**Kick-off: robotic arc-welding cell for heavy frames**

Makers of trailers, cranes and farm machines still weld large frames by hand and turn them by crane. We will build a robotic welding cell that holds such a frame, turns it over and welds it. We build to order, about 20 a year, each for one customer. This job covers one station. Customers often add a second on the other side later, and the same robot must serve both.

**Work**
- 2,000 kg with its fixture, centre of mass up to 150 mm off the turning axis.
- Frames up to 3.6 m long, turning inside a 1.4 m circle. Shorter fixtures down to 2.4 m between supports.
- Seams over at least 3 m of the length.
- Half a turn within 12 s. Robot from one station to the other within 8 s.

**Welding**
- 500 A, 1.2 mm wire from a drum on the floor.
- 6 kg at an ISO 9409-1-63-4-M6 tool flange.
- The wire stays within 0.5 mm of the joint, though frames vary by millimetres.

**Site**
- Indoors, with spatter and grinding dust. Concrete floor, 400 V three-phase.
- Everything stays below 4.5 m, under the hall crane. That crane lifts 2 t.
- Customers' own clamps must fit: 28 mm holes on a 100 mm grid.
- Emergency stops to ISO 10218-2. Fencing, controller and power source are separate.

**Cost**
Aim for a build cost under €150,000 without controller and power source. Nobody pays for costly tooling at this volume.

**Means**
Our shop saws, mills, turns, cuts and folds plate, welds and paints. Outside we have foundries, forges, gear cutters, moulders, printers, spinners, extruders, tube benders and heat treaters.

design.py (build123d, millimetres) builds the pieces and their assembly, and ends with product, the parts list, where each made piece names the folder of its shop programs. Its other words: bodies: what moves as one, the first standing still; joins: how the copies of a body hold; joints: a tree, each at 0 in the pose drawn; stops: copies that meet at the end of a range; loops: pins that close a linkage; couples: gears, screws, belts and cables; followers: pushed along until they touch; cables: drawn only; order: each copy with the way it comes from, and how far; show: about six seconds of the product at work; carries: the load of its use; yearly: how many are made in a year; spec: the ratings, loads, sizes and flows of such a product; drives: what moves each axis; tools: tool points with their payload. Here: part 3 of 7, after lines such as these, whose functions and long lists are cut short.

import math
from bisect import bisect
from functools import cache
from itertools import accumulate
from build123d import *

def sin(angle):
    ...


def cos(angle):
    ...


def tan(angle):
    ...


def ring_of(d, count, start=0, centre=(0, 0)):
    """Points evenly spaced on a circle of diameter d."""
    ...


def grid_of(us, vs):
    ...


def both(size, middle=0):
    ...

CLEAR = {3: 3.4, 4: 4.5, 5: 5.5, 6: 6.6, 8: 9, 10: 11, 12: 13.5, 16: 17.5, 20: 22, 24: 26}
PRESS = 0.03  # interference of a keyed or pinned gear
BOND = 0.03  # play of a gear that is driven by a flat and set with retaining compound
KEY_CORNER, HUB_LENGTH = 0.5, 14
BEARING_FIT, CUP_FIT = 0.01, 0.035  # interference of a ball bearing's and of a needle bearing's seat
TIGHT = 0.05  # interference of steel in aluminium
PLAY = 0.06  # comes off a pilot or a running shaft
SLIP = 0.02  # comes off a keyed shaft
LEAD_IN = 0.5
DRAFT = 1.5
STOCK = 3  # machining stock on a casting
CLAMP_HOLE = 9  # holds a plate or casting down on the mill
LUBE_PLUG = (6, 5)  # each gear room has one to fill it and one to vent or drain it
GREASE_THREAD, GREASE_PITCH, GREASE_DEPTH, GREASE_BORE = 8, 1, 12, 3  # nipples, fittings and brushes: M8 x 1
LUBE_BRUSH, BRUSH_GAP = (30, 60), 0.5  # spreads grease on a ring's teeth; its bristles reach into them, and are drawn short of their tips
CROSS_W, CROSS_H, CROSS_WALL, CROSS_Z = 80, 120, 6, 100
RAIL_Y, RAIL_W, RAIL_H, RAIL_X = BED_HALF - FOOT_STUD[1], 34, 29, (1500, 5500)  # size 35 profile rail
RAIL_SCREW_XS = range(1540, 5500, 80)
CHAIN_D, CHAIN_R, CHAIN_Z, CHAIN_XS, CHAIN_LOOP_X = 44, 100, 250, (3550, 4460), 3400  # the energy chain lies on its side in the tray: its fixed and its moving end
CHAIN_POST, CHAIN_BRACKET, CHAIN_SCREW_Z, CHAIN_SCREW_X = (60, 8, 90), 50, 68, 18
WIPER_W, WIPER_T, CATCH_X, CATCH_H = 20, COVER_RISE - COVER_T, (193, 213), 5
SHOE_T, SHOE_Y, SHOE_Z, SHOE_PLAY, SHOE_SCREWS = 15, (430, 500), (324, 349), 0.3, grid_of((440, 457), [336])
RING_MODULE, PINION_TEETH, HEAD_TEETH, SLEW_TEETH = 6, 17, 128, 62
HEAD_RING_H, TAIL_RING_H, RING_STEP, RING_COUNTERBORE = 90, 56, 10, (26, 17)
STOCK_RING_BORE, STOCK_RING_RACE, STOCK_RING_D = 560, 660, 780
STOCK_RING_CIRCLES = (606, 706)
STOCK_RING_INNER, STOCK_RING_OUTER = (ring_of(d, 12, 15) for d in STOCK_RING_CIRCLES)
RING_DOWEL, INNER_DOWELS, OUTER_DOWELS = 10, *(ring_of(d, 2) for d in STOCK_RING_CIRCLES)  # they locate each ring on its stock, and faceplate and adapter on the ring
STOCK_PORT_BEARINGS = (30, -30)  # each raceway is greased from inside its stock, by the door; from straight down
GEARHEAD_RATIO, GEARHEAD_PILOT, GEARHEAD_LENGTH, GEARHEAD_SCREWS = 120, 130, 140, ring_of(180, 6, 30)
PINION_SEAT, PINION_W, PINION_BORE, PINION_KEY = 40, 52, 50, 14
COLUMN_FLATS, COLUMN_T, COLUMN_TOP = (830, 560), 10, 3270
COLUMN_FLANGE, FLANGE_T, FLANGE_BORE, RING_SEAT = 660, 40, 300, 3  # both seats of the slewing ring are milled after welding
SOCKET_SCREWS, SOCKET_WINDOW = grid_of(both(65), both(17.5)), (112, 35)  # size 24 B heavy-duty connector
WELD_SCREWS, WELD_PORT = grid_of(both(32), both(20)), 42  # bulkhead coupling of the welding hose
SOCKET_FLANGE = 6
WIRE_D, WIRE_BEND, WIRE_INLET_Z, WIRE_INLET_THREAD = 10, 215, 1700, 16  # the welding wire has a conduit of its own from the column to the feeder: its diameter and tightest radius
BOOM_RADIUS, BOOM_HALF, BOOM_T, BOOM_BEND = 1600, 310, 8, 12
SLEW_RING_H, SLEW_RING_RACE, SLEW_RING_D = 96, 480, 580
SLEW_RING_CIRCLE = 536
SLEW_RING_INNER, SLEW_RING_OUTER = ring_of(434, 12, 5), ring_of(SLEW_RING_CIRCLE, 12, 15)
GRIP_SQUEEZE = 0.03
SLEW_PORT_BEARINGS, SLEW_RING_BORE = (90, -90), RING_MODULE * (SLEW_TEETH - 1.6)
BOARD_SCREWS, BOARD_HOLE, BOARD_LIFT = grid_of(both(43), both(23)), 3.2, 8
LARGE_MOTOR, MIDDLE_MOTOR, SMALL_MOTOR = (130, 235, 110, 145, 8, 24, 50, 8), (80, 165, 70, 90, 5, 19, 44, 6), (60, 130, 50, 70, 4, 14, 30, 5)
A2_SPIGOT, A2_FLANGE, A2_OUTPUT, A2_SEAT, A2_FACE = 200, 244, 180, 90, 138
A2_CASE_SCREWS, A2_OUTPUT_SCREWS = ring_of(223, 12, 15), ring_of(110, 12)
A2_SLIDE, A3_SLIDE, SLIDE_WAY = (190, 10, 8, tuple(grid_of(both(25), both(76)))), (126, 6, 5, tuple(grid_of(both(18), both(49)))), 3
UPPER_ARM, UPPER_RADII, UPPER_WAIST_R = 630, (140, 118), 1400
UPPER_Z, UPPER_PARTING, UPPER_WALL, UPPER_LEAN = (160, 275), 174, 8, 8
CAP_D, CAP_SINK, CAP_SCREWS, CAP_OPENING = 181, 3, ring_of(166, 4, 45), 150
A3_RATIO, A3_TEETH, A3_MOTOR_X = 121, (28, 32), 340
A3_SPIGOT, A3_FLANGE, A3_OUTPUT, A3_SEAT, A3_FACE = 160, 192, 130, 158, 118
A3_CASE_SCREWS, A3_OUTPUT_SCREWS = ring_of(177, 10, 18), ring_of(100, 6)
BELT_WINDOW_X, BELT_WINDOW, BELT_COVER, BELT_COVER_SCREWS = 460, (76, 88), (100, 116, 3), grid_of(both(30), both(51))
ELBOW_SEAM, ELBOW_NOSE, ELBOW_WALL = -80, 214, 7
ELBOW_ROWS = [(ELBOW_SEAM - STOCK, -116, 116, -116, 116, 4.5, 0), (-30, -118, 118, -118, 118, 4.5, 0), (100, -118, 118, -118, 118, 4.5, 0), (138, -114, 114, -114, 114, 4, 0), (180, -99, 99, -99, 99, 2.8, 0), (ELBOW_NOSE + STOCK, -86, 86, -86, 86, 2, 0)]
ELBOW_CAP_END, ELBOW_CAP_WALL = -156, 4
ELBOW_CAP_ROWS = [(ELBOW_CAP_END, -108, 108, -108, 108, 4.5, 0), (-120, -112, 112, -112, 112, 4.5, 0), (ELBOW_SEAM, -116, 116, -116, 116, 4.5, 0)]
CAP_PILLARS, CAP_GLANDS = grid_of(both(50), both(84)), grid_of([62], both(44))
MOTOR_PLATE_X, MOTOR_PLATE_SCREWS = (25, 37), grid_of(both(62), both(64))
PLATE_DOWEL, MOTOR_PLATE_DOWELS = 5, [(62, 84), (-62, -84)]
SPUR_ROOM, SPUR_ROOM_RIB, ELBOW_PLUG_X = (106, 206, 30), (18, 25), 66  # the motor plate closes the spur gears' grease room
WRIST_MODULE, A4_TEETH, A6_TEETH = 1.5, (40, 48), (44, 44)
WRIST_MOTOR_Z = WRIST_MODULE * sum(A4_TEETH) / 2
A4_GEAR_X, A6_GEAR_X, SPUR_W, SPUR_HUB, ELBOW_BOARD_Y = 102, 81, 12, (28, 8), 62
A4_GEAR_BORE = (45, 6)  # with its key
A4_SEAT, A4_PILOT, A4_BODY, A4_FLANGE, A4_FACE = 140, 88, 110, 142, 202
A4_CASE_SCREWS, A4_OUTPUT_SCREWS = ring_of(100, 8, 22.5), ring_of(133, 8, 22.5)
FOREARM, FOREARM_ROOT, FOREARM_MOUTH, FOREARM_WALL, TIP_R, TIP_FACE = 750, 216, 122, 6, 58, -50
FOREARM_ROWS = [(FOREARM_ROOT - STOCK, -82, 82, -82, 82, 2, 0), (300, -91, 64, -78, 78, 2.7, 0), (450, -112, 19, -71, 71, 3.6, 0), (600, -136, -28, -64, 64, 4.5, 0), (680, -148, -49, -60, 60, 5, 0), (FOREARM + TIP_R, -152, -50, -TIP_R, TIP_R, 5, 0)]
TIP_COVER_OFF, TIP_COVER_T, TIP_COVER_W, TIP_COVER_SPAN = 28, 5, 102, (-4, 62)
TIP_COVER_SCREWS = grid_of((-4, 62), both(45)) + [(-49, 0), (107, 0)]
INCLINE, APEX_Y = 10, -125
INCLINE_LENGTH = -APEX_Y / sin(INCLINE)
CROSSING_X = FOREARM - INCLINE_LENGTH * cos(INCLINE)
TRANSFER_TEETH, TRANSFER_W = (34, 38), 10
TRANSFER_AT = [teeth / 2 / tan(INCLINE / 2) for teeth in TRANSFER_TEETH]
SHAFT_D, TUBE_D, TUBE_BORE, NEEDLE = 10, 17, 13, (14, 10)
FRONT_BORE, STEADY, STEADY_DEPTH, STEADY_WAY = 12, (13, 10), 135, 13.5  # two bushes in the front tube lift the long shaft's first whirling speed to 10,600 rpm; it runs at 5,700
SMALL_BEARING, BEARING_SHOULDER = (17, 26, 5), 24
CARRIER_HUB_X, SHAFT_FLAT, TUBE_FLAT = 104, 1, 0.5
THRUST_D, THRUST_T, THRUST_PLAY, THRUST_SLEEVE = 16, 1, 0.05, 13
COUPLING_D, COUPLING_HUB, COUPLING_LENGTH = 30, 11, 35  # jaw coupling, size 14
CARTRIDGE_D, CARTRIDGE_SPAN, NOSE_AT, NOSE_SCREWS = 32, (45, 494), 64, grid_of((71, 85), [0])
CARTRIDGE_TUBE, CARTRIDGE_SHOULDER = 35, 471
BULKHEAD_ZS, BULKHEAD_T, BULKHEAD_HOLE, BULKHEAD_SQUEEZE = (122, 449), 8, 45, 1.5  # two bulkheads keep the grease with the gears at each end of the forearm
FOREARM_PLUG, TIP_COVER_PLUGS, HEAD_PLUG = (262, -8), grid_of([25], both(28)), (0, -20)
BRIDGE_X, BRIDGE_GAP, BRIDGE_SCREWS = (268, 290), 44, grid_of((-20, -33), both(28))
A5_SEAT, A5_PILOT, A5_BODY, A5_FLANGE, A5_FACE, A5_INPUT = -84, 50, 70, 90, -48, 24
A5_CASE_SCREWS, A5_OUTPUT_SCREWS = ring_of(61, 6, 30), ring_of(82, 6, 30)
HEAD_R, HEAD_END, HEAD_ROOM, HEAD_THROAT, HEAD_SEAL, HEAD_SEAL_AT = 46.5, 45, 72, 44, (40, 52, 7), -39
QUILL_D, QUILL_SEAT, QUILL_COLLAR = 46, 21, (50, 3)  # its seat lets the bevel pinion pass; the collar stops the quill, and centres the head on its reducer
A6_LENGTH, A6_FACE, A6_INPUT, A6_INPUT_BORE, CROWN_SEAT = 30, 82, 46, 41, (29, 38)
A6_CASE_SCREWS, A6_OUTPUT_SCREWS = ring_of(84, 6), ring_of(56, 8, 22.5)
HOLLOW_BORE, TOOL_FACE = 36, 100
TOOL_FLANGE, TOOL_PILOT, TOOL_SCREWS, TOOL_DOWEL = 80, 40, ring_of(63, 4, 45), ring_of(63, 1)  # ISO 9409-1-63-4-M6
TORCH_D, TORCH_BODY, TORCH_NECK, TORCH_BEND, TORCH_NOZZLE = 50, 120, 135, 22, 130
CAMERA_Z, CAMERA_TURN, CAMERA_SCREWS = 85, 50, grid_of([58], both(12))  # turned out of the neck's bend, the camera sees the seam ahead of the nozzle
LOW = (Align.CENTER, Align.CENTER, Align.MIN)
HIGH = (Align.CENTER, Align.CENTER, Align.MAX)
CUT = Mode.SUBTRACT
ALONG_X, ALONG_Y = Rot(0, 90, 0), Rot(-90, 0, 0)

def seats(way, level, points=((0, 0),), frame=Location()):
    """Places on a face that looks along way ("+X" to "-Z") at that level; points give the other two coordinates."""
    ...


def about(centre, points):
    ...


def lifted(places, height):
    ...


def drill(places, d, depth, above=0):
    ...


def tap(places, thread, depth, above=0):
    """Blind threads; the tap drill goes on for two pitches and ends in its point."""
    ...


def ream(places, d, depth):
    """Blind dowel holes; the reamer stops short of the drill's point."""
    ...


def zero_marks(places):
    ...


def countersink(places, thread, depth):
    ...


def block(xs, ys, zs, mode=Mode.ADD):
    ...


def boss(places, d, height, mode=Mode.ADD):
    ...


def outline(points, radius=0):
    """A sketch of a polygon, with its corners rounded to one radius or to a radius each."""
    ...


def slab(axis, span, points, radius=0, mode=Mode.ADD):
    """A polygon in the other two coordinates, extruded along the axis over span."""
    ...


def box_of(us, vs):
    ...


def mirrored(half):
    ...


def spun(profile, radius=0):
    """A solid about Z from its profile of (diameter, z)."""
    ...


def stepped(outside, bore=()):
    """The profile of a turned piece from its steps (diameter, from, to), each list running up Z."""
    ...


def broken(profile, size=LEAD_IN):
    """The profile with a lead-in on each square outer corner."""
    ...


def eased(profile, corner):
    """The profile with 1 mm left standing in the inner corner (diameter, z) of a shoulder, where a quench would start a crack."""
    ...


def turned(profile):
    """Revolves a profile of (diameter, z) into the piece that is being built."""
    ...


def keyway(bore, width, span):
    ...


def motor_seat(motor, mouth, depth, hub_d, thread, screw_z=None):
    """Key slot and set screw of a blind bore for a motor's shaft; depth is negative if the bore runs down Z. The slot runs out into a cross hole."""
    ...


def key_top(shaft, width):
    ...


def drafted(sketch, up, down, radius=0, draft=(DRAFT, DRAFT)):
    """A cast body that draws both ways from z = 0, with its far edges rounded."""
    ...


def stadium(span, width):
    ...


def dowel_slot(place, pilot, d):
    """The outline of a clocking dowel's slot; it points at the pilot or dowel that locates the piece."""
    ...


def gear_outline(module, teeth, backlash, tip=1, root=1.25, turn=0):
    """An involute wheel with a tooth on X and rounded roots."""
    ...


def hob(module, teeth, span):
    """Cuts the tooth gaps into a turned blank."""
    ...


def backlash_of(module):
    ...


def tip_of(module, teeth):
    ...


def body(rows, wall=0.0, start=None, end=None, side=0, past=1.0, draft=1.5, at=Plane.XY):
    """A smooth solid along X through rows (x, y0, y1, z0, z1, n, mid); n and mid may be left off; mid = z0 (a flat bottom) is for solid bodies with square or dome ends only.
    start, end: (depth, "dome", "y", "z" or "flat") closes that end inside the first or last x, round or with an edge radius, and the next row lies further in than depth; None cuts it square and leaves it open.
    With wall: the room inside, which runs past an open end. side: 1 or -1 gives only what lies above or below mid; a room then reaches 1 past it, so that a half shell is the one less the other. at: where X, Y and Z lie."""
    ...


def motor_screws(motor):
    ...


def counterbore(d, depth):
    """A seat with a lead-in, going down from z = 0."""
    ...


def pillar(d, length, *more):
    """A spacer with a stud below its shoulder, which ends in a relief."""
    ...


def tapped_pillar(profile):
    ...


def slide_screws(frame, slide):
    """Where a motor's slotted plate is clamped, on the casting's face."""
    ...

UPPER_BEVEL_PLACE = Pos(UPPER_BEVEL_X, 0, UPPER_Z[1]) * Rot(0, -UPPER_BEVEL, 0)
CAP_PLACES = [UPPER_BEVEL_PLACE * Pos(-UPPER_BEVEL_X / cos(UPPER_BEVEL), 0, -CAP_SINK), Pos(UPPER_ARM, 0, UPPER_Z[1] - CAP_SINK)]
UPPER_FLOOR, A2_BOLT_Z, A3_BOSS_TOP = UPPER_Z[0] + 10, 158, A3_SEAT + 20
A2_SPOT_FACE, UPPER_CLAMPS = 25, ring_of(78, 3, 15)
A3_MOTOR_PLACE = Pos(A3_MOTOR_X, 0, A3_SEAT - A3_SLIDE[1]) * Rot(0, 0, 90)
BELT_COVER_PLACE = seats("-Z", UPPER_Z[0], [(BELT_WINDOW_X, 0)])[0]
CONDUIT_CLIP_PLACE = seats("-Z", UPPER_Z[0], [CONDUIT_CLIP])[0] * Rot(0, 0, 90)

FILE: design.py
def upper_outline(inset):
    """Two round ends and a hollow waist."""
    big, small = (r - inset for r in UPPER_RADII)
    radius, elbow = UPPER_WAIST_R + inset, Vector(UPPER_ARM, 0)
    x = ((radius + big) ** 2 - (radius + small) ** 2 + UPPER_ARM**2) / (2 * UPPER_ARM)
    centre = Vector(x, math.sqrt((radius + big) ** 2 - x * x))
    a, b = centre * (big / (radius + big)), elbow + (centre - elbow) * (small / (radius + small))
    with BuildSketch() as sketch:
        with BuildLine():
            ThreePointArc((a.X, -a.Y), (-big, 0), a)
            ThreePointArc((b.X, -b.Y), (UPPER_ARM + small, 0), b)
            for way in (1, -1):
                ThreePointArc((a.X, way * a.Y), (x, way * (centre.Y - radius)), (b.X, way * b.Y))
        make_face()
    return sketch.sketch


def upper_body(inset, low, high, radius):
    with BuildPart() as part:
        add(Pos(0, 0, UPPER_PARTING) * drafted(upper_outline(inset), high - UPPER_PARTING, UPPER_PARTING - low, draft=(UPPER_LEAN, 3)))
        split(bisect_by=Plane(UPPER_BEVEL_PLACE * Pos(0, 0, high - UPPER_Z[1])), keep=Keep.BOTTOM)
        tops = [f for f in part.faces().filter_by(GeomType.PLANE) if f.normal_at().Z > 0.5]
        ridge = [e for e in tops[0].edges() if any(e.is_same(o) for o in tops[1].edges())]
        fillet(ridge, 120)
        crown = [f for f in part.faces() if f.normal_at().Z > 0.9]
        rim = [e for f in crown for e in f.edges() if sum(e.is_same(o) for g in crown for o in g.edges()) == 1]
        fillet(rim, radius)
    return part.part


@cache
def upper_arm_casting():
    with BuildPart() as part:
        add(upper_body(0, *UPPER_Z, 11))
        fillet(part.faces().sort_by(Axis.Z)[0].edges(), 10)
        for x, rim, outer, inner, floor in ((0, A2_SEAT + 4, 2 * UPPER_RADII[0] - 5, A2_FLANGE + 6, A2_FACE - 4), (UPPER_ARM, A3_FACE + 5, 2 * UPPER_RADII[1] - 8, A3_FLANGE + 6, A3_SEAT - STOCK)):
            lean = 2 * (floor - rim) * tan(2)
            with Locations((x, 0)):  # the skirts that hide both reducers
                add(spun([(0, floor), (inner, floor), (inner + lean, rim), (outer - 2 * (UPPER_PARTING - rim) * tan(DRAFT), rim), (outer, UPPER_PARTING), (0, UPPER_PARTING)]))
        with Locations((A3_MOTOR_X, 0, A3_SEAT - STOCK)):
            Cone(56, 57, 12, align=LOW)
    return part.part


@cache
def upper_arm_room():
    with BuildPart() as part:
        add(upper_body(UPPER_WALL, UPPER_FLOOR, UPPER_Z[1] - 12, 5))
        boss(seats("+Z", UPPER_FLOOR - 1, [(UPPER_ARM, 0)]), A3_FLANGE + 8, A3_BOSS_TOP - UPPER_FLOOR + 1, CUT)
        boss(seats("+Z", A2_BOLT_Z + STOCK), 136, 140)
        boss(seats("+Z", A2_FACE - 40), 60, 70)
        boss(seats("+Z", A3_SEAT - 40, [(UPPER_ARM, 0)]), A3_SPIGOT - 2 * STOCK, 70)
        boss(seats("+Z", UPPER_Z[1] - 20, [(UPPER_ARM, 0)]), CAP_OPENING, 55)
        boss(CAP_PLACES, CAP_D + 1, CAP_SINK + 1)
        boss(lifted(CAP_PLACES, -11), CAP_OPENING, 12)
        boss(seats("+Z", A3_SEAT - 35, [(A3_MOTOR_X, 0)]), MIDDLE_MOTOR[2] - 2 * STOCK, 55)
        extrude(BELT_COVER_PLACE * Pos(0, 0, -12) * outline(box_of(*(both(size / 2) for size in BELT_WINDOW)), 16), amount=37)
    return part.part


@cache
def make_upper_arm():
    with BuildPart() as part:
        add(upper_arm_casting())
        add(upper_arm_room(), mode=CUT)
        drill(seats("-Z", A2_FACE - 4), A2_OUTPUT, 4)
        boss(seats("+Z", A2_BOLT_Z, A2_OUTPUT_SCREWS), A2_SPOT_FACE, STOCK, CUT)
        drill(seats("-Z", A2_FACE, UPPER_CLAMPS), CLAMP_HOLE, A2_BOLT_Z + STOCK - A2_FACE)
        drill(seats("+Z", A2_BOLT_Z, A2_OUTPUT_SCREWS), CLEAR[12], A2_BOLT_Z - A2_FACE)
        seat = seats("-Z", A3_SEAT, [(UPPER_ARM, 0)])
        boss(seat, A3_FLANGE + 2, STOCK, CUT)
        add(seat[0] * counterbore(A3_SPIGOT, 22), mode=CUT)
        drill(seats("-Z", A3_SEAT, about((UPPER_ARM, 0), A3_CASE_SCREWS)), 8, 20)
        pad = seats("-Z", A3_SEAT, [(A3_MOTOR_X, 0)])
        boss(pad, 120, STOCK, CUT)
        drill(slide_screws(A3_MOTOR_PLACE, A3_SLIDE), A3_SLIDE[2], 12)
        drill([place * Pos(*p) for place in CAP_PLACES for p in CAP_SCREWS], 5, 9)
        drill([BELT_COVER_PLACE * Pos(*p) for p in BELT_COVER_SCREWS] + [CONDUIT_CLIP_PLACE], 5, UPPER_FLOOR - UPPER_Z[0])
        zero_marks(seats("+Y", UPPER_RADII[0] - 4.5, [(0, A2_SEAT + 12)]) + seats("+X", UPPER_ARM + UPPER_RADII[1] - 5, [(0, A3_FACE + 13)]))
    return part.part


@cache
def make_belt_cover():
    with BuildPart() as part:
        with BuildSketch():
            RectangleRounded(*BELT_COVER[:2], 16)
        extrude(amount=BELT_COVER[2])
        drill(seats("+Z", BELT_COVER[2], BELT_COVER_SCREWS), CLEAR[5], BELT_COVER[2])
    return part.part


JOINT_CAP = [(0, 0), (CAP_D, 0), (CAP_D, 4), (CAP_D - 4, 6), (0, 6)]


@cache
def make_joint_cap():
    with BuildPart() as part:
        turned(JOINT_CAP)
        countersink(seats("+Z", 6, CAP_SCREWS), 5, 6)
    return part.part


# ---------------------------------------------------------------- Elbow

A3_BOSS = (150, -A3_FACE - 4, -94)
ELBOW_BULKHEAD, ELBOW_CLAMPS = A4_SEAT - 14, grid_of(both(68), both(20))
MOTOR_PLATE = [(91, 70), (78, 93), (44, 107), (-44, 107), (-78, 93), (-91, 70)]
PLATE_SEAT, PLATE_SEAT_CORNER = [(80, 93.5), (44, 107.5), (-44, 107.5), (-80, 93.5)], 12
ELBOW_TOP = ELBOW_ROWS[2][4]
ELBOW_PLUGS = seats("+Z", ELBOW_TOP - 0.5, [(ELBOW_PLUG_X, 0)]) + seats("-Z", 0.5 - ELBOW_TOP, [(ELBOW_PLUG_X, 0)])


@cache
def elbow_casting():
    with BuildPart() as part:
        add(body(ELBOW_ROWS))
        with Locations(seats("-Y", -100)[0]):
            Cylinder(A3_BOSS[0] / 2, -100 - A3_BOSS[1] + STOCK, align=LOW)
    return part.part


@cache
def elbow_room():
    with BuildPart() as part:
        add(body(ELBOW_ROWS, ELBOW_WALL))
        block((ELBOW_BULKHEAD, A4_SEAT + STOCK), both(130), both(130), CUT)
        boss(seats("+X", ELBOW_BULKHEAD - 1), A4_PILOT - 2 * STOCK, 20)
        boss(seats("-Y", A3_BOSS[2]), A3_BOSS[0] - 14, 40, CUT)
        boss(seats("-Y", A3_BOSS[2] + 1), 60, 65)
        ledge, (width, height, corner), (rib_y, rib_z) = MOTOR_PLATE_X[1] - STOCK, SPUR_ROOM, MOTOR_PLATE_SCREWS[-1]
        block((ledge, ELBOW_BULKHEAD), both(width / 2 + ELBOW_WALL), both(130), CUT)  # walls of the gear room
        for y, side in grid_of(both(rib_y), (1, -1)):  # ribs that carry the motor plate
            slab("X", (ledge, ledge + SPUR_ROOM_RIB[1]), box_of(both(SPUR_ROOM_RIB[0] / 2, y), sorted((side * (rib_z - SPUR_ROOM_RIB[0] / 2), side * 130))), SPUR_ROOM_RIB[0] / 2 - 1, CUT)
        slab("X", (ledge, ELBOW_BULKHEAD), box_of(both(width / 2), both(height / 2)), corner)
        slab("X", (ledge + SPUR_ROOM_RIB[1] - 10, ELBOW_BULKHEAD - 12), box_of(both(width / 2), both(ELBOW_TOP - ELBOW_WALL - 1)), 10)
    return part.part

@cache
def make_elbow_housing():
    with BuildPart() as part:
        add(elbow_casting())
        add(elbow_room(), mode=CUT)
        split(bisect_by=Plane.YZ.offset(ELBOW_SEAM))
        split(bisect_by=Plane.YZ.offset(ELBOW_NOSE), keep=Keep.BOTTOM)
        slab("X", (MOTOR_PLATE_X[1] - 30, MOTOR_PLATE_X[1]), mirrored(PLATE_SEAT), PLATE_SEAT_CORNER, CUT)
        tap(seats("-X", MOTOR_PLATE_X[1], MOTOR_PLATE_SCREWS), 6, 15)
        ream(seats("-X", MOTOR_PLATE_X[1], MOTOR_PLATE_DOWELS), PLATE_DOWEL, 10)
        boss(seats("+X", A4_SEAT), A4_BODY + 4, STOCK, CUT)
        drill(seats("+X", A4_SEAT + STOCK, ELBOW_CLAMPS), CLAMP_HOLE, A4_SEAT + STOCK - ELBOW_BULKHEAD)
        add(seats("+X", A4_SEAT)[0] * counterbore(A4_PILOT, 15), mode=CUT)
        drill(seats("+X", A4_SEAT, A4_CASE_SCREWS), CLEAR[5], 14)
        boss(seats("-Y", A3_BOSS[1]), A3_BOSS[0] + 2, 6, CUT)
        drill(seats("-Y", A3_BOSS[1]), A3_OUTPUT, 4)
        drill(seats("-Y", -A3_FACE, A3_OUTPUT_SCREWS), 10, A3_FACE + A3_BOSS[2])
        drill(ELBOW_PLUGS, LUBE_PLUG[0], ELBOW_WALL + 1, 3)
        zero_marks(seats("-Y", 2 - ELBOW_TOP, [(122, 0)]) + seats("+Z", 89, [(ELBOW_NOSE - 8, 0)]))
    return part.part


PILLAR_END, PILLAR_NOSE = ELBOW_CAP_END + 12, (10, 4)  # the nose passes through the cap, so that screw and washer clamp on metal


@cache
def make_elbow_cap():
    with BuildPart() as part:
        add(body(ELBOW_CAP_ROWS, start=(20, "flat")))
        add(body(ELBOW_CAP_ROWS, ELBOW_CAP_WALL, start=(20, "flat")), mode=CUT)
        boss(seats("+X", ELBOW_CAP_END + 3.5, CAP_PILLARS), 26, 12)
        boss(seats("+X", PILLAR_END, CAP_PILLARS), 14.4, 5, CUT)
        drill(seats("+X", PILLAR_END, CAP_PILLARS), PILLAR_NOSE[0] + 0.4, 13)
        drill(seats("+X", PILLAR_END - PILLAR_NOSE[1], CAP_PILLARS), 19, 10)
        drill(seats("+X", ELBOW_CAP_END + 6, CAP_GLANDS), 25.4, 8)
        boss(seats("+X", ELBOW_CAP_END + ELBOW_CAP_WALL, CAP_GLANDS), 35, 2, CUT)
    return part.part


CAP_PILLAR_LENGTH = MOTOR_PLATE_X[0] - PILLAR_END
CAP_PILLAR = pillar(14, CAP_PILLAR_LENGTH, (PILLAR_NOSE[0], CAP_PILLAR_LENGTH, CAP_PILLAR_LENGTH + PILLAR_NOSE[1]))


@cache
def make_cap_pillar():
    return tapped_pillar(CAP_PILLAR)


WRIST_MOTORS = grid_of([0], (WRIST_MOTOR_Z, 0, -WRIST_MOTOR_Z))
ELBOW_BOARD = seats("-X", MOTOR_PLATE_X[0], [(ELBOW_BOARD_Y, 0)])[0] * Rot(0, 0, 90)


@cache
def make_motor_plate():
    thickness = MOTOR_PLATE_X[1] - MOTOR_PLATE_X[0]
    face = lambda points: seats("-X", MOTOR_PLATE_X[0], points)
    with BuildPart() as part:
        slab("X", MOTOR_PLATE_X, mirrored(MOTOR_PLATE), 8)
        drill(face(WRIST_MOTORS), SMALL_MOTOR[2], thickness)
        drill(face([p for at in WRIST_MOTORS for p in about(at, motor_screws(SMALL_MOTOR))]), 4, thickness)
        drill(face(MOTOR_PLATE_SCREWS), CLEAR[6], thickness)
        drill(face(MOTOR_PLATE_DOWELS[1:]), PLATE_DOWEL, thickness)
        extrude(dowel_slot(*face(MOTOR_PLATE_DOWELS), PLATE_DOWEL), amount=-thickness, mode=CUT)
        drill(face(CAP_PILLARS), 6, thickness)
        drill([ELBOW_BOARD * Pos(*p) for p in BOARD_SCREWS], 3, thickness)
    return part.part


MOTOR_PINION_BORE = 33


def motor_pinion(teeth, x):
    """The blank of a pinion whose hub reaches back from x to its motor's shaft, and its seat there."""
    hub = MOTOR_PLATE_X[0] + 6 - x
    blank = stepped([(SPUR_HUB[0], hub, 0), (tip_of(WRIST_MODULE, teeth), 0, SPUR_W)], [(SMALL_MOTOR[5], hub, hub + MOTOR_PINION_BORE), (0, hub + MOTOR_PINION_BORE, SPUR_W)])
    return eased(blank, (SPUR_HUB[0], 0)), (SMALL_MOTOR, hub, MOTOR_PINION_BORE, SPUR_HUB[0], 4)


A4_PINION, A4_PINION_SEAT = motor_pinion(A4_TEETH[0], A4_GEAR_X)
A6_PINION, A6_PINION_SEAT = motor_pinion(A6_TEETH[0], A6_GEAR_X)
A4_GEAR = stepped([(tip_of(WRIST_MODULE, A4_TEETH[1]), 0, SPUR_W)], [(A4_GEAR_BORE[0] - PRESS, 0, SPUR_W)])
A6_GEAR = eased(stepped([(tip_of(WRIST_MODULE, A6_TEETH[1]), 0, SPUR_W), (SPUR_HUB[0], SPUR_W, SPUR_W + SPUR_HUB[1])], [(TUBE_D, 0, SPUR_W + SPUR_HUB[1])]), (SPUR_HUB[0], SPUR_W))
A6_GEAR_SCREW_Z = SPUR_W + SPUR_HUB[1] / 2


def spur_gear(blank, teeth):
    turned(broken(blank))
    hob(WRIST_MODULE, teeth, (0, SPUR_W))


@cache
def make_a4_pinion():
    with BuildPart() as part:
        spur_gear(A4_PINION, A4_TEETH[0])
        motor_seat(*A4_PINION_SEAT)
    return part.part


@cache
def make_a4_gear():
    with BuildPart() as part:
        spur_gear(A4_GEAR, A4_TEETH[1])
        keyway(*A4_GEAR_BORE, (0, SPUR_W))
    return part.part


@cache
def make_a6_pinion():
    with BuildPart() as part:
        spur_gear(A6_PINION, A6_TEETH[0])
        motor_seat(*A6_PINION_SEAT)
    return part.part


@cache
def make_a6_gear():
    with BuildPart() as part:
        spur_gear(A6_GEAR, A6_TEETH[1])
        drill(seats("+X", SPUR_HUB[0] / 2, [(0, A6_GEAR_SCREW_Z)]), 4, SPUR_HUB[0] / 2)
    return part.part


def turned_piece(profile, lead_in=LEAD_IN):
    with BuildPart() as part:
        turned(broken(profile, lead_in))
    return part.part


def flatted(profile, level, lengths):
    """A turned shaft with a driving flat at each end, both on +X."""
    low, high = min(z for _, z in profile), max(z for _, z in profile)
    with BuildPart() as part:
        turned(broken(profile, 0.3))
        for span in ((low, low + lengths[0]), (high - lengths[1], high)):
            block((level, 2 * level), both(level), span, CUT)
    return part.part


# ---------------------------------------------------------------- Forearm and wrist

# Z runs from the apex back along the inclined shafts, Y toward the tip cover
INCLINED = Location(Plane((FOREARM, APEX_Y, 0), (0, 0, -1), (-cos(INCLINE), sin(INCLINE), 0)))
TIP_COVER_PLACE = Location(Plane((FOREARM - TIP_COVER_OFF * sin(INCLINE), APEX_Y - TIP_COVER_OFF * cos(INCLINE), 0), (-cos(INCLINE), sin(INCLINE), 0), (-sin(INCLINE), -cos(INCLINE), 0)))
A5_WALL = A5_SEAT - 8
TIP = [(FOREARM, 0)]
FOREARM_PLUGS = seats("+Z", 79, [FOREARM_PLUG]) + seats("-Z", -79, [FOREARM_PLUG])


@cache
def forearm_casting():
    with BuildPart() as part:
        add(body(FOREARM_ROWS, end=(TIP_R, "y")))
        extrude(TIP_COVER_PLACE * Pos(0, 0, -22) * stadium(TIP_COVER_SPAN, TIP_COVER_W + 2), amount=22 + STOCK + 2)
        boss(seats("+Y", -70, TIP), A5_FLANGE + 18, 70 + TIP_FACE + STOCK)
    return part.part


@cache
def forearm_room():
    with BuildPart() as part:
        add(body(FOREARM_ROWS, FOREARM_WALL, end=(TIP_R, "y")))
        block((0, FOREARM_ROOT + 12), both(100), both(100), CUT)
        boss(seats("+X", FOREARM_ROOT - 45), FOREARM_MOUTH - 2 * STOCK, 60)
        boss(seats("+Y", A5_WALL - 2, TIP), 2 * TIP_R - 8, 60, CUT)
        block((FOREARM, FOREARM + 100), (A5_WALL - 2.5, 0), both(100), CUT)
        extrude(TIP_COVER_PLACE * Pos(0, 0, -10) * stadium(TIP_COVER_SPAN, TIP_COVER_W + 20), amount=30, mode=CUT)
        extrude(TIP_COVER_PLACE * Pos(0, 0, -18) * stadium(TIP_COVER_SPAN, TIP_COVER_W - 24), amount=54)
        for z in BULKHEAD_ZS:
            boss([INCLINED * Pos(0, 0, z)], 300, BULKHEAD_T, CUT)
        boss([INCLINED * Pos(0, 0, 70)], BULKHEAD_HOLE, 70)  # way for the bevel pinion
        boss([INCLINED * Pos(0, 0, BULKHEAD_ZS[1] - 1)], BULKHEAD_HOLE, BULKHEAD_T + 2)
        boss(seats("+Y", A5_WALL - 6, TIP), A5_PILOT - 2 * STOCK, 20)
        boss(seats("+Y", A5_SEAT + STOCK, TIP), A5_FLANGE - 2, 65)
    return part.part


@cache
def make_forearm():
    with BuildPart() as part:
        add(forearm_casting())
        add(forearm_room(), mode=CUT)
        split(bisect_by=Plane.YZ.offset(FOREARM_ROOT))
        add(seats("-X", FOREARM_ROOT)[0] * counterbore(FOREARM_MOUTH, 13), mode=CUT)
        drill(seats("-X", FOREARM_ROOT, A4_OUTPUT_SCREWS), 5, 12)
        boss(seats("+Y", TIP_FACE, TIP), A5_FLANGE + 22, STOCK + 1, CUT)
        boss(seats("+Y", A5_SEAT, TIP), A5_FLANGE + 4, 40, CUT)
        drill(seats("+Y", A5_SEAT, TIP), A5_PILOT, 12)
        boss(seats("-Y", A5_WALL, TIP), 70, 3, CUT)
        drill(seats("+Y", A5_SEAT, about(TIP[0], A5_CASE_SCREWS)), CLEAR[4], 8)
        extrude(TIP_COVER_PLACE * stadium(TIP_COVER_SPAN, TIP_COVER_W + 4), amount=15, mode=CUT)
        drill([TIP_COVER_PLACE * Pos(*p) for p in TIP_COVER_SCREWS], 4, 10)
        drill(FOREARM_PLUGS, LUBE_PLUG[0], FOREARM_WALL + 2, 3)
        zero_marks(seats("+Z", 81.5, [(FOREARM_ROOT + 8, 0)]) + seats("+Z", 54, [(FOREARM, TIP_FACE - 3)]))
    return part.part


@cache
def make_tip_cover():
    with BuildPart() as part:
        extrude(stadium(TIP_COVER_SPAN, TIP_COVER_W), amount=TIP_COVER_T)
        countersink(seats("+Z", TIP_COVER_T, TIP_COVER_SCREWS + NOSE_SCREWS), 4, TIP_COVER_T)
        drill(seats("+Z", TIP_COVER_T, TIP_COVER_PLUGS), LUBE_PLUG[0], TIP_COVER_T)
    return part.part


SMALL_SEAT, NEEDLE_SEAT = SMALL_BEARING[1] - BEARING_FIT, NEEDLE[0] - CUP_FIT
CARRIER_PLATE = stepped([(34, CARRIER_HUB_X, A4_FACE), (A4_FLANGE, A4_FACE, FOREARM_ROOT), (FOREARM_MOUTH - PLAY, FOREARM_ROOT, FOREARM_ROOT + 3)],
                        [(SMALL_SEAT, CARRIER_HUB_X, CARRIER_HUB_X + 5), (BEARING_SHOULDER, CARRIER_HUB_X + 5, FOREARM_ROOT - 2), (SMALL_SEAT, FOREARM_ROOT - 2, FOREARM_ROOT + 3)])
CARRIER_FACE = FOREARM_ROOT + 3


def across(points):
    """Points (y, z) of the forearm as a piece turned about its X sees them."""
    return [(-z, y) for y, z in points]


@cache
def make_carrier_plate():
    with BuildPart() as part:
        turned(broken(CARRIER_PLATE))
        drill(seats("-Z", A4_FACE, A4_OUTPUT_SCREWS), CLEAR[5], FOREARM_ROOT - A4_FACE)
        countersink(seats("-Z", A4_FACE, across(BRIDGE_SCREWS)), 4, CARRIER_FACE - A4_FACE)
    return part.part


@cache
def make_bridge():
    with BuildPart() as part:
        slab("X", (CARRIER_FACE, BRIDGE_X[1]), mirrored([(-12, 34), (-40, 34), (-64, 14)]))
        block((CARRIER_FACE, BRIDGE_X[0]), (-70, 0), both(BRIDGE_GAP / 2), CUT)
        boss([INCLINED * Pos(0, 0, 440)], CARTRIDGE_D, 54, CUT)
        boss([INCLINED * Pos(0, 0, 440)], CARTRIDGE_TUBE + 1, CARTRIDGE_SHOULDER - 440, CUT)
        tap(seats("-X", CARRIER_FACE, BRIDGE_SCREWS), 4, 11)
    return part.part


@cache
def make_nose_block():
    """A saddle on the tip cover, which takes the bevel gears' thrust off the cartridge."""
    with BuildPart() as part:
        slab("Z", (NOSE_AT, NOSE_AT + 28), [(11, TIP_COVER_OFF), (-11, TIP_COVER_OFF), (-22, 10), (-22, -6), (22, -6), (22, 10)])
        boss(seats("+Z", NOSE_AT), CARTRIDGE_D, 28, CUT)
        block(both(CARTRIDGE_D / 2), (-6, 0), (NOSE_AT, NOSE_AT + 28), CUT)
        drill(seats("+Y", TIP_COVER_OFF, [(0, s) for s, _ in NOSE_SCREWS]), 4, TIP_COVER_OFF)
    return part.part


def drive_tube(start, end, shoulders, bore):
    """A tube with a gear's seat, a journal and, inside, a needle bearing's seat at each end."""
    seat, journal, (first, last), width = TUBE_D - BOND, TUBE_D + BEARING_FIT, shoulders, SMALL_BEARING[2]
    return stepped([(seat, start, first - width - 1), (journal, first - width, first), (TUBE_D + 1, first, last), (journal, last, last + width), (seat, last + width + 1, end)],
                   [(NEEDLE_SEAT, start, start + NEEDLE[1]), (bore, start + NEEDLE[1], end - NEEDLE[1]), (NEEDLE_SEAT, end - NEEDLE[1], end)])


REAR_TUBE_SPAN, REAR_SHAFT_SPAN = (A6_GEAR_X, round(CROSSING_X + TRANSFER_AT[0])), (A6_GEAR_X - THRUST_T - COUPLING_HUB, round(CROSSING_X + TRANSFER_AT[1]))
FRONT_TUBE_SPAN, FRONT_SHAFT_SPAN = (19, round(INCLINE_LENGTH - TRANSFER_AT[1] + TRANSFER_W)), (10, round(INCLINE_LENGTH - TRANSFER_AT[0] + TRANSFER_W))
REAR_TUBE = drive_tube(*REAR_TUBE_SPAN, (CARRIER_HUB_X + 5, FOREARM_ROOT - 2), TUBE_BORE)
FRONT_TUBE = drive_tube(*FRONT_TUBE_SPAN, (CARTRIDGE_SPAN[0] + 5, CARTRIDGE_SPAN[1] - 5), FRONT_BORE)
FRONT_TUBE_ENDS = seats("-Z", FRONT_TUBE_SPAN[0]) + seats("+Z", FRONT_TUBE_SPAN[1])
REAR_SHAFT, FRONT_SHAFT = stepped([(SHAFT_D, *REAR_SHAFT_SPAN)]), stepped([(SHAFT_D, *FRONT_SHAFT_SPAN)])
CARTRIDGE = stepped([(CARTRIDGE_D - PLAY, CARTRIDGE_SPAN[0], NOSE_AT + 30), (CARTRIDGE_TUBE, NOSE_AT + 30, CARTRIDGE_SHOULDER), (CARTRIDGE_D + TIGHT, CARTRIDGE_SHOULDER, CARTRIDGE_SPAN[1])],
                    [(SMALL_SEAT, CARTRIDGE_SPAN[0], CARTRIDGE_SPAN[0] + 5), (BEARING_SHOULDER, CARTRIDGE_SPAN[0] + 5, CARTRIDGE_SPAN[1] - 5), (SMALL_SEAT, CARTRIDGE_SPAN[1] - 5, CARTRIDGE_SPAN[1])])
# Z runs from the wrist centre out along axis 5 toward the apex
QUILL_SPAN, CROSS_SPAN = (37, -APEX_Y - FRONT_TUBE_SPAN[0]), (26, -APEX_Y - 10)
QUILL_STOP = both(QUILL_COLLAR[1], -A5_FACE)
QUILL = stepped([(QUILL_D + TIGHT, QUILL_SPAN[0], QUILL_STOP[0]), (QUILL_COLLAR[0] - SLIP, *QUILL_STOP), (TUBE_D, QUILL_STOP[1], QUILL_SPAN[1])],
                [(NEEDLE_SEAT, QUILL_SPAN[0], QUILL_SPAN[0] + NEEDLE[1]), (TUBE_BORE, QUILL_SPAN[0] + NEEDLE[1], QUILL_SPAN[1] - NEEDLE[1]), (NEEDLE_SEAT, QUILL_SPAN[1] - NEEDLE[1], QUILL_SPAN[1])])
CROSS_SHAFT = stepped([(SHAFT_D, *CROSS_SPAN)])
# The flats: how far they lie from the axis, and their lengths
SHAFT_LEVEL, TUBE_LEVEL = SHAFT_D / 2 - SHAFT_FLAT, TUBE_D / 2 - TUBE_FLAT
REAR_TUBE_FLATS, FRONT_TUBE_FLATS = (TUBE_LEVEL, (20, 10)), (TUBE_LEVEL, (26, 19))
REAR_SHAFT_FLATS, FRONT_SHAFT_FLATS, CROSS_SHAFT_FLATS = (SHAFT_LEVEL, (11, 10)), (SHAFT_LEVEL, (8, 22)), (SHAFT_LEVEL, (10, 8))


@cache
def make_rear_tube():
    return flatted(REAR_TUBE, *REAR_TUBE_FLATS)


@cache
def make_front_tube():
    with BuildPart() as part:
        add(flatted(FRONT_TUBE, *FRONT_TUBE_FLATS))
        drill(FRONT_TUBE_ENDS, STEADY_WAY, STEADY_DEPTH)
        drill(FRONT_TUBE_ENDS, STEADY[0], STEADY_DEPTH + STEADY[1])
        drill(FRONT_TUBE_ENDS, STEADY[0] - 0.3, STEADY_DEPTH + STEADY[1] + 1)
    return part.part


@cache
def make_rear_shaft():
    return flatted(REAR_SHAFT, *REAR_SHAFT_FLATS)


@cache
def make_front_shaft():
    return flatted(FRONT_SHAFT, *FRONT_SHAFT_FLATS)


@cache
def make_cartridge():
    return turned_piece(CARTRIDGE)


@cache
def make_quill():
    return turned_piece(QUILL, 0.3)


@cache
def make_cross_shaft():
    return flatted(CROSS_SHAFT, *CROSS_SHAFT_FLATS)


HEAD_PLUGS = seats("+Z", HEAD_R, [HEAD_PLUG]) + seats("-Z", -HEAD_R, [HEAD_PLUG])


@cache
def make_wrist_head():
    with BuildPart() as part:
        with BuildSketch(Plane.YZ):
            Circle(HEAD_R)
            with Locations((A5_FACE / 2, 0)):
                Rectangle(-A5_FACE, 2 * HEAD_R)
        extrude(amount=HEAD_END, both=True)
        front = seats("+X", HEAD_END)
        add(front[0] * counterbore(HEAD_ROOM, HEAD_END - HEAD_SEAL_AT - HEAD_SEAL[2]), mode=CUT)
        drill(front, HEAD_SEAL[1], HEAD_END - HEAD_SEAL_AT)
        drill(front, HEAD_THROAT, 2 * HEAD_END)
        tap(seats("+X", HEAD_END, A6_CASE_SCREWS), 4, 11)
        drill(seats("-Y", A5_FACE), QUILL_D, QUILL_SEAT)
        drill(seats("-Y", A5_FACE), *QUILL_COLLAR)
        tap(seats("-Y", A5_FACE, A5_OUTPUT_SCREWS), 3, 7.5)
        drill(HEAD_PLUGS, LUBE_PLUG[0], 20)
        zero_marks(seats("+Z", HEAD_R, [(0, A5_FACE + 14), (HEAD_END - 7, -3)]))
    return part.part


HOLLOW_SHAFT = stepped([(HEAD_SEAL[0], -HEAD_END - 2, A6_FACE - 4), (A6_INPUT + 0.1 - SLIP, A6_FACE - 4, A6_FACE), (TOOL_FLANGE, A6_FACE, TOOL_FACE)], [(HOLLOW_BORE, -HEAD_END - 2, TOOL_FACE - 6), (TOOL_PILOT, TOOL_FACE - 6, TOOL_FACE)])


@cache
def make_hollow_shaft():
    face, thickness = lambda points: seats("+Z", TOOL_FACE, points), TOOL_FACE - A6_FACE
    with BuildPart() as part:
        turned(broken(HOLLOW_SHAFT))
        drill(face(TOOL_SCREWS + TOOL_DOWEL), 6, thickness)
        countersink(face(A6_OUTPUT_SCREWS), 4, thickness)
        zero_marks(seats("+Y", TOOL_FLANGE / 2, [(0, A6_FACE + thickness / 2)]))
    return part.part


@cache
def make_camera_bracket():
    with BuildPart() as part:
        slab("Z", (0, 12), mirrored([(-38, 16), (-16, 38), (16, 38), (40, 22), (72, 22)]), 6)
        drill(seats("+Z", 12), TORCH_D, 12)
        drill(seats("+Z", 12, CAMERA_SCREWS), CLEAR[4], 12)
        drill(seats("-X", -38, [(0, 6)]), 5, 14)
    return part.part


# ---------------------------------------------------------------- Standard fasteners

SOCKET_HEAD = {3: (5.5, 2.5), 4: (7, 3), 5: (8.5, 4), 6: (10, 5), 8: (13, 6), 10: (16, 8), 12: (18, 10), 16: (24, 14)}
HEXAGON = {12: (18, 7.5, 10.8), 16: (24, 10, 14.8), 20: (30, 12.5, 18), 24: (36, 15, 21.5)}


def hexagon(flats, span, mode=Mode.ADD):
    slab("Z", span, ring_of(flats / cos(30), 6), mode=mode)


@cache
def socket_screw(d, length):
    head, key = SOCKET_HEAD[d]
    with BuildPart() as part:
        turned([(0, -length), (d, -length), (d, 0), (head, 0), (head, d), (0, d)])
        hexagon(key, (0.45 * d, d), CUT)
    return part.part


@cache
def button_screw(d, length):
    head = {5: 9.5, 6: 10.5}[d]
    with BuildPart() as part:
        turned([(0, -length), (d, -length), (d, 0), (head, 0), (head, 0.1 * d), (0.85 * d, 0.55 * d), (0, 0.55 * d)])
        hexagon(d * 0.6, (0.2 * d, d), CUT)
    return part.part


@cache
def flat_screw(d, length):
    with BuildPart() as part:
        turned([(0, -length), (d, -length), (d, -0.62 * d), (2.24 * d, 0), (0, 0)])
        hexagon(d * 0.6, (-0.4 * d, 0), CUT)
    return part.part


@cache
def hex_bolt(d, length):
    with BuildPart() as part:
        hexagon(HEXAGON[d][0], (0, HEXAGON[d][1]))
        Cylinder(d / 2, length, align=HIGH)
    return part.part


@cache
def nut(d):
    with BuildPart() as part:
        hexagon(HEXAGON[d][0], (0, HEXAGON[d][2]))
        Cylinder(d / 2, HEXAGON[d][2], align=LOW, mode=CUT)
    return part.part


@cache
def stud(d, length):
    with BuildPart() as part:
        Cylinder(d / 2, length, align=HIGH)
    return part.part


@cache
def dowel(d, length):
    return turned_piece(stepped([(d, 0, length)]), d / 10)


WASHER = {5: (5.3, 10, 1), 6: (6.4, 18, 1.6), 8: (8.4, 16, 1.6), 12: (13, 24, 2.5), 16: (17, 30, 3)}


@cache
def sleeve(bore, d, length):
    return spun(stepped([(d, 0, length)], [(bore, 0, length)]))


def bearing_ring(size, outer):
    bore, d, width = size
    race = bore + 0.32 * (d - bore)
    return sleeve(race + 0.1, d, width) if outer else sleeve(bore, race, width)


@cache
def o_ring(bore, cord):
    with BuildPart() as part:
        Torus((bore + cord) / 2, cord / 2)
    return part.part


@cache
def eye_bolt():
    with BuildPart() as part:
        turned([(0, -27), (16, -27), (16, 0), (35, 0), (30, 10), (0, 10)])
        with Locations(Pos(0, 0, 36) * ALONG_Y):
            Torus(24, 7)
    return part.part


@cache
def cable_clip(bore):
    eye = seats("+Y", -7, [(-20, bore / 2 + 2.5)])
    with BuildPart() as part:
        block((-32, 8), both(7), (0, 2))
        boss(eye, bore + 5, 14)
        boss(eye, bore, 14, CUT)
        drill(seats("+Z", 2), CLEAR[5], 2)
    return part.part


@cache
def gland():
    with BuildPart() as part:
        hexagon(30, (0, 7))
        turned([(0, -10), (25, -10), (25, 7), (28, 7), (28, 22), (23, 27), (0, 27)])
        drill(seats("+Z", 27), 19, 37)
    return part.part


@cache
def gland_nut():
    with BuildPart() as part:
        hexagon(30, (0, 4))
        drill(seats("+Z", 4), 25, 4)
    return part.part


@cache
def grommet(hole, wall=10):
    return spun(stepped([(hole, -wall, 0), (hole + 8, 0, 2)], [(hole - 4, -wall, 2)]))


@cache
def cable_grip(hole, lanes, collar):
    """A split rubber plug that its hole squeezes round each cable. Its collar, or a ledge, carries their weight, and their twist spreads over the free length behind it."""
    with BuildPart() as part:
        turned(stepped([(hole * (1 + GRIP_SQUEEZE), -FLANGE_T, 0)] + [(hole + 10, 0, 8)] * collar))
        for d, lane in lanes:
            drill(seats("+Z", 8, [lane]), d, FLANGE_T + 8)
    return part.part


@cache
def lube_plug():
    with BuildPart() as part:
        Cylinder(LUBE_PLUG[0] / 2, LUBE_PLUG[1], align=HIGH)
        hexagon(3, (-2.5, 0), CUT)
    return part.part


@cache
def grease_nipple(flats):
    with BuildPart() as part:
        hexagon(flats, (0, 6))
        turned([(0, -BOOM_T), (GREASE_THREAD, -BOOM_T), (GREASE_THREAD, 0), (6, 0), (6, 8), (4.5, 10), (6.5, 13), (4, 16), (0, 16)])
        drill(seats("+Z", 16), 2, 16 + BOOM_T)
    return part.part


FITTING_H = 20


@cache
def grease_fitting():
    with BuildPart() as part:
        hexagon(12, (0, 6))
        turned(stepped([(GREASE_THREAD, -8, 0), (10, 0, 9)]))
        hexagon(12, (9, FITTING_H))
        drill(seats("+Z", FITTING_H), GREASE_BORE, FITTING_H + 8)
    return part.part


@cache
def lube_brush():
    """Hollow stem, ferrule and bristles."""
    d, length = LUBE_BRUSH
    with BuildPart() as part:
        turned(stepped([(GREASE_THREAD, -10, 0), (d - 8, 4, 10), (d, 10, length)]))
        hexagon(d - 8, (0, 6))
        drill(seats("-Z", -10), GREASE_BORE, length)
    return part.part


def hole_plug(hole, wall):
    """A thin cup whose barb springs out under the wall."""
    shank, end = hole - 0.2, -wall - 4
    return spun([(0, 0), (shank - 2, 0), (shank - 2, end), (hole - 1, end), (hole + 1, -wall - 0.1), (shank, -wall - 0.1), (shank, 0), (hole + 5, 0), (hole + 3, 1.5), (0, 1.5)])


@cache
def wing_screw():
    with BuildPart() as part:
        turned([(0, -30), (6, -30), (6, 0), (13, 0), (11, 8), (0, 8)])
        slab("Y", both(1.2), [(-5, 1), (5, 1), (16, 9), (14, 17), (4, 7), (-4, 7), (-14, 17), (-16, 9)], [0, 0, 3, 3, 0, 0, 3, 3])
    return part.part


@cache
def door_hinge():
    with BuildPart() as part:
        slab("Z", both(40), box_of((-16, 0), (0, 16)), [7, 0, 7, 7])
    return part.part


@cache
def wiper():
    with BuildPart() as part:
        slab("Y", both(SHOE_Y[1]), [(0, 0), (-3, -WIPER_T), (WIPER_W, -WIPER_T), (WIPER_W, 0)])
    return part.part


@cache
def chain_bracket():
    """Its flange lies on z = 0, with the screws on X."""
    drop = CROSS_Z + CROSS_H + 2 + CHAIN_SCREW_Z - CHAIN_Z
    with BuildPart() as part:
        block(both(CHAIN_POST[0] / 2), (-drop, 12), (0, 4))
        block(both(CHAIN_POST[0] / 2), both(CHAIN_BRACKET / 2, -drop), (0, CHAIN_BRACKET))
        drill(seats("+X", CHAIN_POST[0] / 2, [(-drop, CHAIN_BRACKET / 2)]), CHAIN_D, CHAIN_POST[0])
        drill(seats("+Z", 4, grid_of(both(CHAIN_SCREW_X), [0])), CLEAR[6], 4)
    return part.part


EARTH_STUD_H = 24


@cache
def earth_stud():
    with BuildPart() as part:
        turned(stepped([(30, 0, 10), (8, 10, EARTH_STUD_H)]))
        hexagon(13, (10, 17))
    return part.part


@cache
def heavy_socket():
    """Bulkhead housing with its keyed hood plugged on."""
    with BuildPart() as part:
        slab("Z", (0, SOCKET_FLANGE), box_of(both(70), both(21.5)), 4)
        slab("Z", (SOCKET_FLANGE, 66), box_of(both(60), both(21)), 6)
        boss(seats("+Z", 66), 38, 20)
        drill(seats("+Z", 86), 30, 66)  # the leads end on the contact insert below
        drill(seats("+Z", SOCKET_FLANGE, SOCKET_SCREWS), CLEAR[4], SOCKET_FLANGE)
    return part.part


WIRE_INLET_H = 40


@cache
def wire_inlet():
    with BuildPart() as part:
        hexagon(27, (0, 8))
        turned(stepped([(WIRE_INLET_THREAD, -COLUMN_T, 0), (20, 0, 18), (25, 18, WIRE_INLET_H)]))
        drill(seats("+Z", WIRE_INLET_H), WIRE_D, WIRE_INLET_H + COLUMN_T)
    return part.part


@cache
def weld_coupling():
    """Insulated bulkhead coupling with the hose's plug in it."""
    with BuildPart() as part:
        slab("Z", (0, SOCKET_FLANGE), box_of(both(40), both(28)), 6)
        turned(stepped([(WELD_PORT - 0.5, -5, 0), (48, 0, 30), (54, 30, 52), (42, 52, 86)]))
        drill(seats("+Z", 86), 30, 66)
        drill(seats("+Z", SOCKET_FLANGE, WELD_SCREWS), CLEAR[4], SOCKET_FLANGE)
    return part.part


# ---------------------------------------------------------------- Motors and gearing, bought


def motor_corners(square, circle, screw, span):
    """Grooves along a square body, in which a key reaches the flange screws."""
    near = circle / 2 * cos(45) - 0.9 * screw - 1
    for x, y in grid_of((-1, 1), (-1, 1)):
        slab("Z", span, box_of(sorted((x * near, x * square)), sorted((y * near, y * square))), 0.8 * screw, CUT)


def flange_of(motor):
    return round(motor[0] / 11)


def motor_plugs(motor):
    """The mouths of the power and the encoder socket, which look toward the flange."""
    square, length = motor[:2]
    return [(square * 0.63, side * square * 0.16, 0.3 * square - length * depth) for side, depth in ((-1, 0.78), (1, 0.97))]


@cache
def stator(motor):
    """Servo motor with brake and encoder; its flange lies on z = 0 and its shaft points up."""
    square, length, pilot, circle, screw, shaft = motor[:6]
    flange = flange_of(motor)
    with BuildPart() as part:
        slab("Z", (-0.84 * length, 0), box_of(both(square / 2), both(square / 2)), square / 16)
        motor_corners(square, circle, screw, (-length, -flange))
        with Locations((0, 0, -0.84 * length)):
            Cone(0.4 * square, 0.44 * square, 0.16 * length, align=HIGH)
        Cylinder((pilot - PLAY) / 2, 3, align=LOW)
        drill(seats("+Z", 0, motor_screws(motor)), CLEAR[screw], flange)
        for x, y, z in motor_plugs(motor):
            boss(seats("-Z", z, [(x, y)]), 0.21 * square, 0.3 * square)
            block((0.3 * square, x), both(0.08 * square, y), (z - 0.28 * square, z - 0.1 * square))
        drill(seats("+Z", 3), shaft + 0.1, 0.9 * length)
        drill(seats("+Z", -0.12 * length), 0.5 * square + 0.4, 0.45 * length)
        drill(seats("+Z", -0.66 * length), 0.66 * square + 0.4, 0.04 * length)
    return part.part


@cache
def rotor(motor):
    """Keyed shaft, magnet core and brake disc."""
    square, length, shaft = motor[0], motor[1], motor[5]
    core, disc = (-0.57 * length + 0.1, -0.12 * length - 0.1), (-0.7 * length + 0.1, -0.66 * length - 0.1)
    with BuildPart() as part:
        turned(stepped([(shaft - SLIP, -0.87 * length, disc[0]), (0.66 * square, *disc), (shaft - SLIP, disc[1], core[0]), (0.5 * square, *core), (shaft - SLIP, core[1], motor[6])]))
        keyed_shaft(shaft, motor[7], (7, motor[6] - 2))
    return part.part


def keyed_bore(motor, span):
    drill(seats("+Z", span[1]), motor[5], span[1] - span[0])
    keyway(motor[5], motor[7], span)


@cache
def input_hub(motor, d, span):
    """The hollow input of a gearbox, into which the motor's keyed shaft is plugged."""
    with BuildPart() as part:
        boss(seats("+Z", span[0]), d, span[1] - span[0])
        keyed_bore(motor, span)
    return part.part


def jaws(turns, sweep, span):
    for turn in turns:
        revolve(Rot(0, 0, turn - sweep / 2) * Plane.XZ.location * outline(box_of((8, COUPLING_D / 2), span)), Axis.Z, sweep)


COUPLING_SCREW = seats("+X", COUPLING_D / 2, [(0, COUPLING_HUB / 2)])


@cache
def coupling_hub(keyed):
    with BuildPart() as part:
        Cylinder(COUPLING_D / 2, COUPLING_HUB, align=LOW)
        jaws((45, 225), 50, (COUPLING_HUB, COUPLING_LENGTH - COUPLING_HUB - 1.5))
        if keyed:
            keyed_bore(SMALL_MOTOR, (0, COUPLING_HUB))
        else:
            drill(seats("+Z", COUPLING_HUB), SHAFT_D + SLIP, COUPLING_HUB)
        drill(COUPLING_SCREW, 4, COUPLING_D / 2)
    return part.part


@cache
def coupling_spider():
    span = both(5, COUPLING_LENGTH / 2)
    with BuildPart() as part:
        turned(stepped([(16, *span)], [(10.5, *span)]))
        jaws(range(0, 360, 90), 40, span)
    return part.part

@cache
def gearhead_case():
    square = LARGE_MOTOR[0]
    with BuildPart() as part:
        turned(stepped([(150, 24 - GEARHEAD_LENGTH, -16), (204, -16, 0), (GEARHEAD_PILOT - PLAY, 0, 12)]))
        slab("Z", (-GEARHEAD_LENGTH, 24 - GEARHEAD_LENGTH), box_of(both(square / 2), both(square / 2)), 8)
        add(spun(stepped([(LARGE_MOTOR[2], -GEARHEAD_LENGTH, 4 - GEARHEAD_LENGTH), (44.2, 4 - GEARHEAD_LENGTH, -80), (124.2, -80, -30), (70.2, -30, 12)])), mode=CUT)
        drill(seats("+Z", 0, GEARHEAD_SCREWS), CLEAR[12], 16)
        drill(seats("-Z", -GEARHEAD_LENGTH, motor_screws(LARGE_MOTOR)), 8, 18)
    return part.part


def keyed_shaft(shaft, width, span):
    slab("Z", span, box_of((shaft / 2 - 2, key_top(shaft, width)), both(width / 2)), KEY_CORNER + 0.1)


@cache
def gearhead_output():
    end = PINION_SEAT + PINION_W - 1
    with BuildPart() as part:
        turned(stepped([(124, -79.9, -30.1), (70, -30.1, PINION_SEAT), (PINION_BORE, PINION_SEAT, end)]))
        keyed_shaft(PINION_BORE, PINION_KEY, (PINION_SEAT + 3, end - 3))
        drill(seats("+Z", end), 12, 30)
    return part.part


def ring_race(d, span, grow):
    middle = sum(span) / 2
    return [(d + 2 * grow, span[0]), (d + 2 * grow, middle - 8 - grow), (d + 16 + 2 * grow, middle - 8 - grow), (d + 16 + 2 * grow, middle + 8 + grow), (d + 2 * grow, middle + 8 + grow), (d + 2 * grow, span[1])]


def grease_ways(circle, bearings, face, race, middle):
    """Drillings from a ring's mounting face to its raceway."""
    groove = race / 2 + 8
    for bearing in bearings:
        frame = Rot(0, 0, bearing)
        drill(seats("+Z" if face > middle else "-Z", face, [(circle / 2, 0)], frame), 2 * GREASE_BORE, abs(face - middle) + 4)
        drill(seats("+X" if circle < race else "-X", circle / 2 + math.copysign(abs(groove - circle / 2) + 1, race - circle), [(0, middle)], frame), GREASE_BORE, abs(groove - circle / 2) + 1)


def dowel_seats(places):
    """A round hole that locates a ring, and opposite it a radial slot that clocks it."""
    depth = 18
    drill(places[:1], RING_DOWEL + SLIP, depth)
    extrude(dowel_slot(places[1], places[0], RING_DOWEL), amount=-depth, mode=CUT)


@cache
def inner_ring(height, slew):
    bore, race, bolts = (SLEW_RING_BORE, SLEW_RING_RACE, SLEW_RING_INNER) if slew else (STOCK_RING_BORE, STOCK_RING_RACE, STOCK_RING_INNER)
    top = height - RING_STEP
    with BuildPart() as part:
        turned([(bore, 0), (race, 0), *ring_race(race, (RING_STEP, top), 0)[1:], (bore, top)])
        if slew:
            extrude(gear_outline(RING_MODULE, SLEW_TEETH, -backlash_of(RING_MODULE) / 2, tip=1.25, root=1.1), amount=top, dir=(0, 0, 1), mode=CUT)
        else:
            grease_ways(STOCK_RING_CIRCLES[0], STOCK_PORT_BEARINGS, 0, race, height / 2)
            dowel_seats(seats("-Z", 0, across(INNER_DOWELS)))
        drill(seats("+Z", top, bolts), CLEAR[16], top)
        drill(seats("+Z", top, bolts), *RING_COUNTERBORE)
    return part.part


@cache
def outer_ring(height, slew, teeth=0):
    d, race, bolts = (SLEW_RING_D, SLEW_RING_RACE, SLEW_RING_OUTER) if slew else (STOCK_RING_D, STOCK_RING_RACE, STOCK_RING_OUTER)
    with BuildPart() as part:
        if teeth:
            extrude(gear_outline(RING_MODULE, teeth, backlash_of(RING_MODULE), turn=180 / teeth).moved(Pos(0, 0, RING_STEP)), amount=height - RING_STEP, dir=(0, 0, 1))
        else:
            boss(seats("+Z", RING_STEP), d, height - RING_STEP)
        add(spun([(0, RING_STEP), *ring_race(race, (RING_STEP, height - RING_STEP), 0.05)[:-1], (race + 0.1, height), (0, height)]), mode=CUT)
        if slew:
            drill(seats("-Z", RING_STEP, bolts), CLEAR[16], height)
            drill(seats("-Z", RING_STEP, bolts), *RING_COUNTERBORE)
            grease_ways(SLEW_RING_CIRCLE, SLEW_PORT_BEARINGS, height, race, height / 2)
        else:
            drill(seats("+Z", height, bolts), 16, 34)
            dowel_seats(seats("+Z", height, across(OUTER_DOWELS)))
    return part.part


@cache
def rail():
    half = RAIL_W / 2
    side = [(half, 0), (half, 11), (half - 5, 15), (half - 5, 19), (half, 23), (half, RAIL_H)]
    with BuildPart() as part:
        slab("X", RAIL_X, side + [(-y, z) for y, z in side[::-1]])
        drill(seats("+Z", RAIL_H, grid_of(RAIL_SCREW_XS, [0])), CLEAR[8], RAIL_H)
        drill(seats("+Z", RAIL_H, grid_of(RAIL_SCREW_XS, [0])), 14, 12)
    return part.part
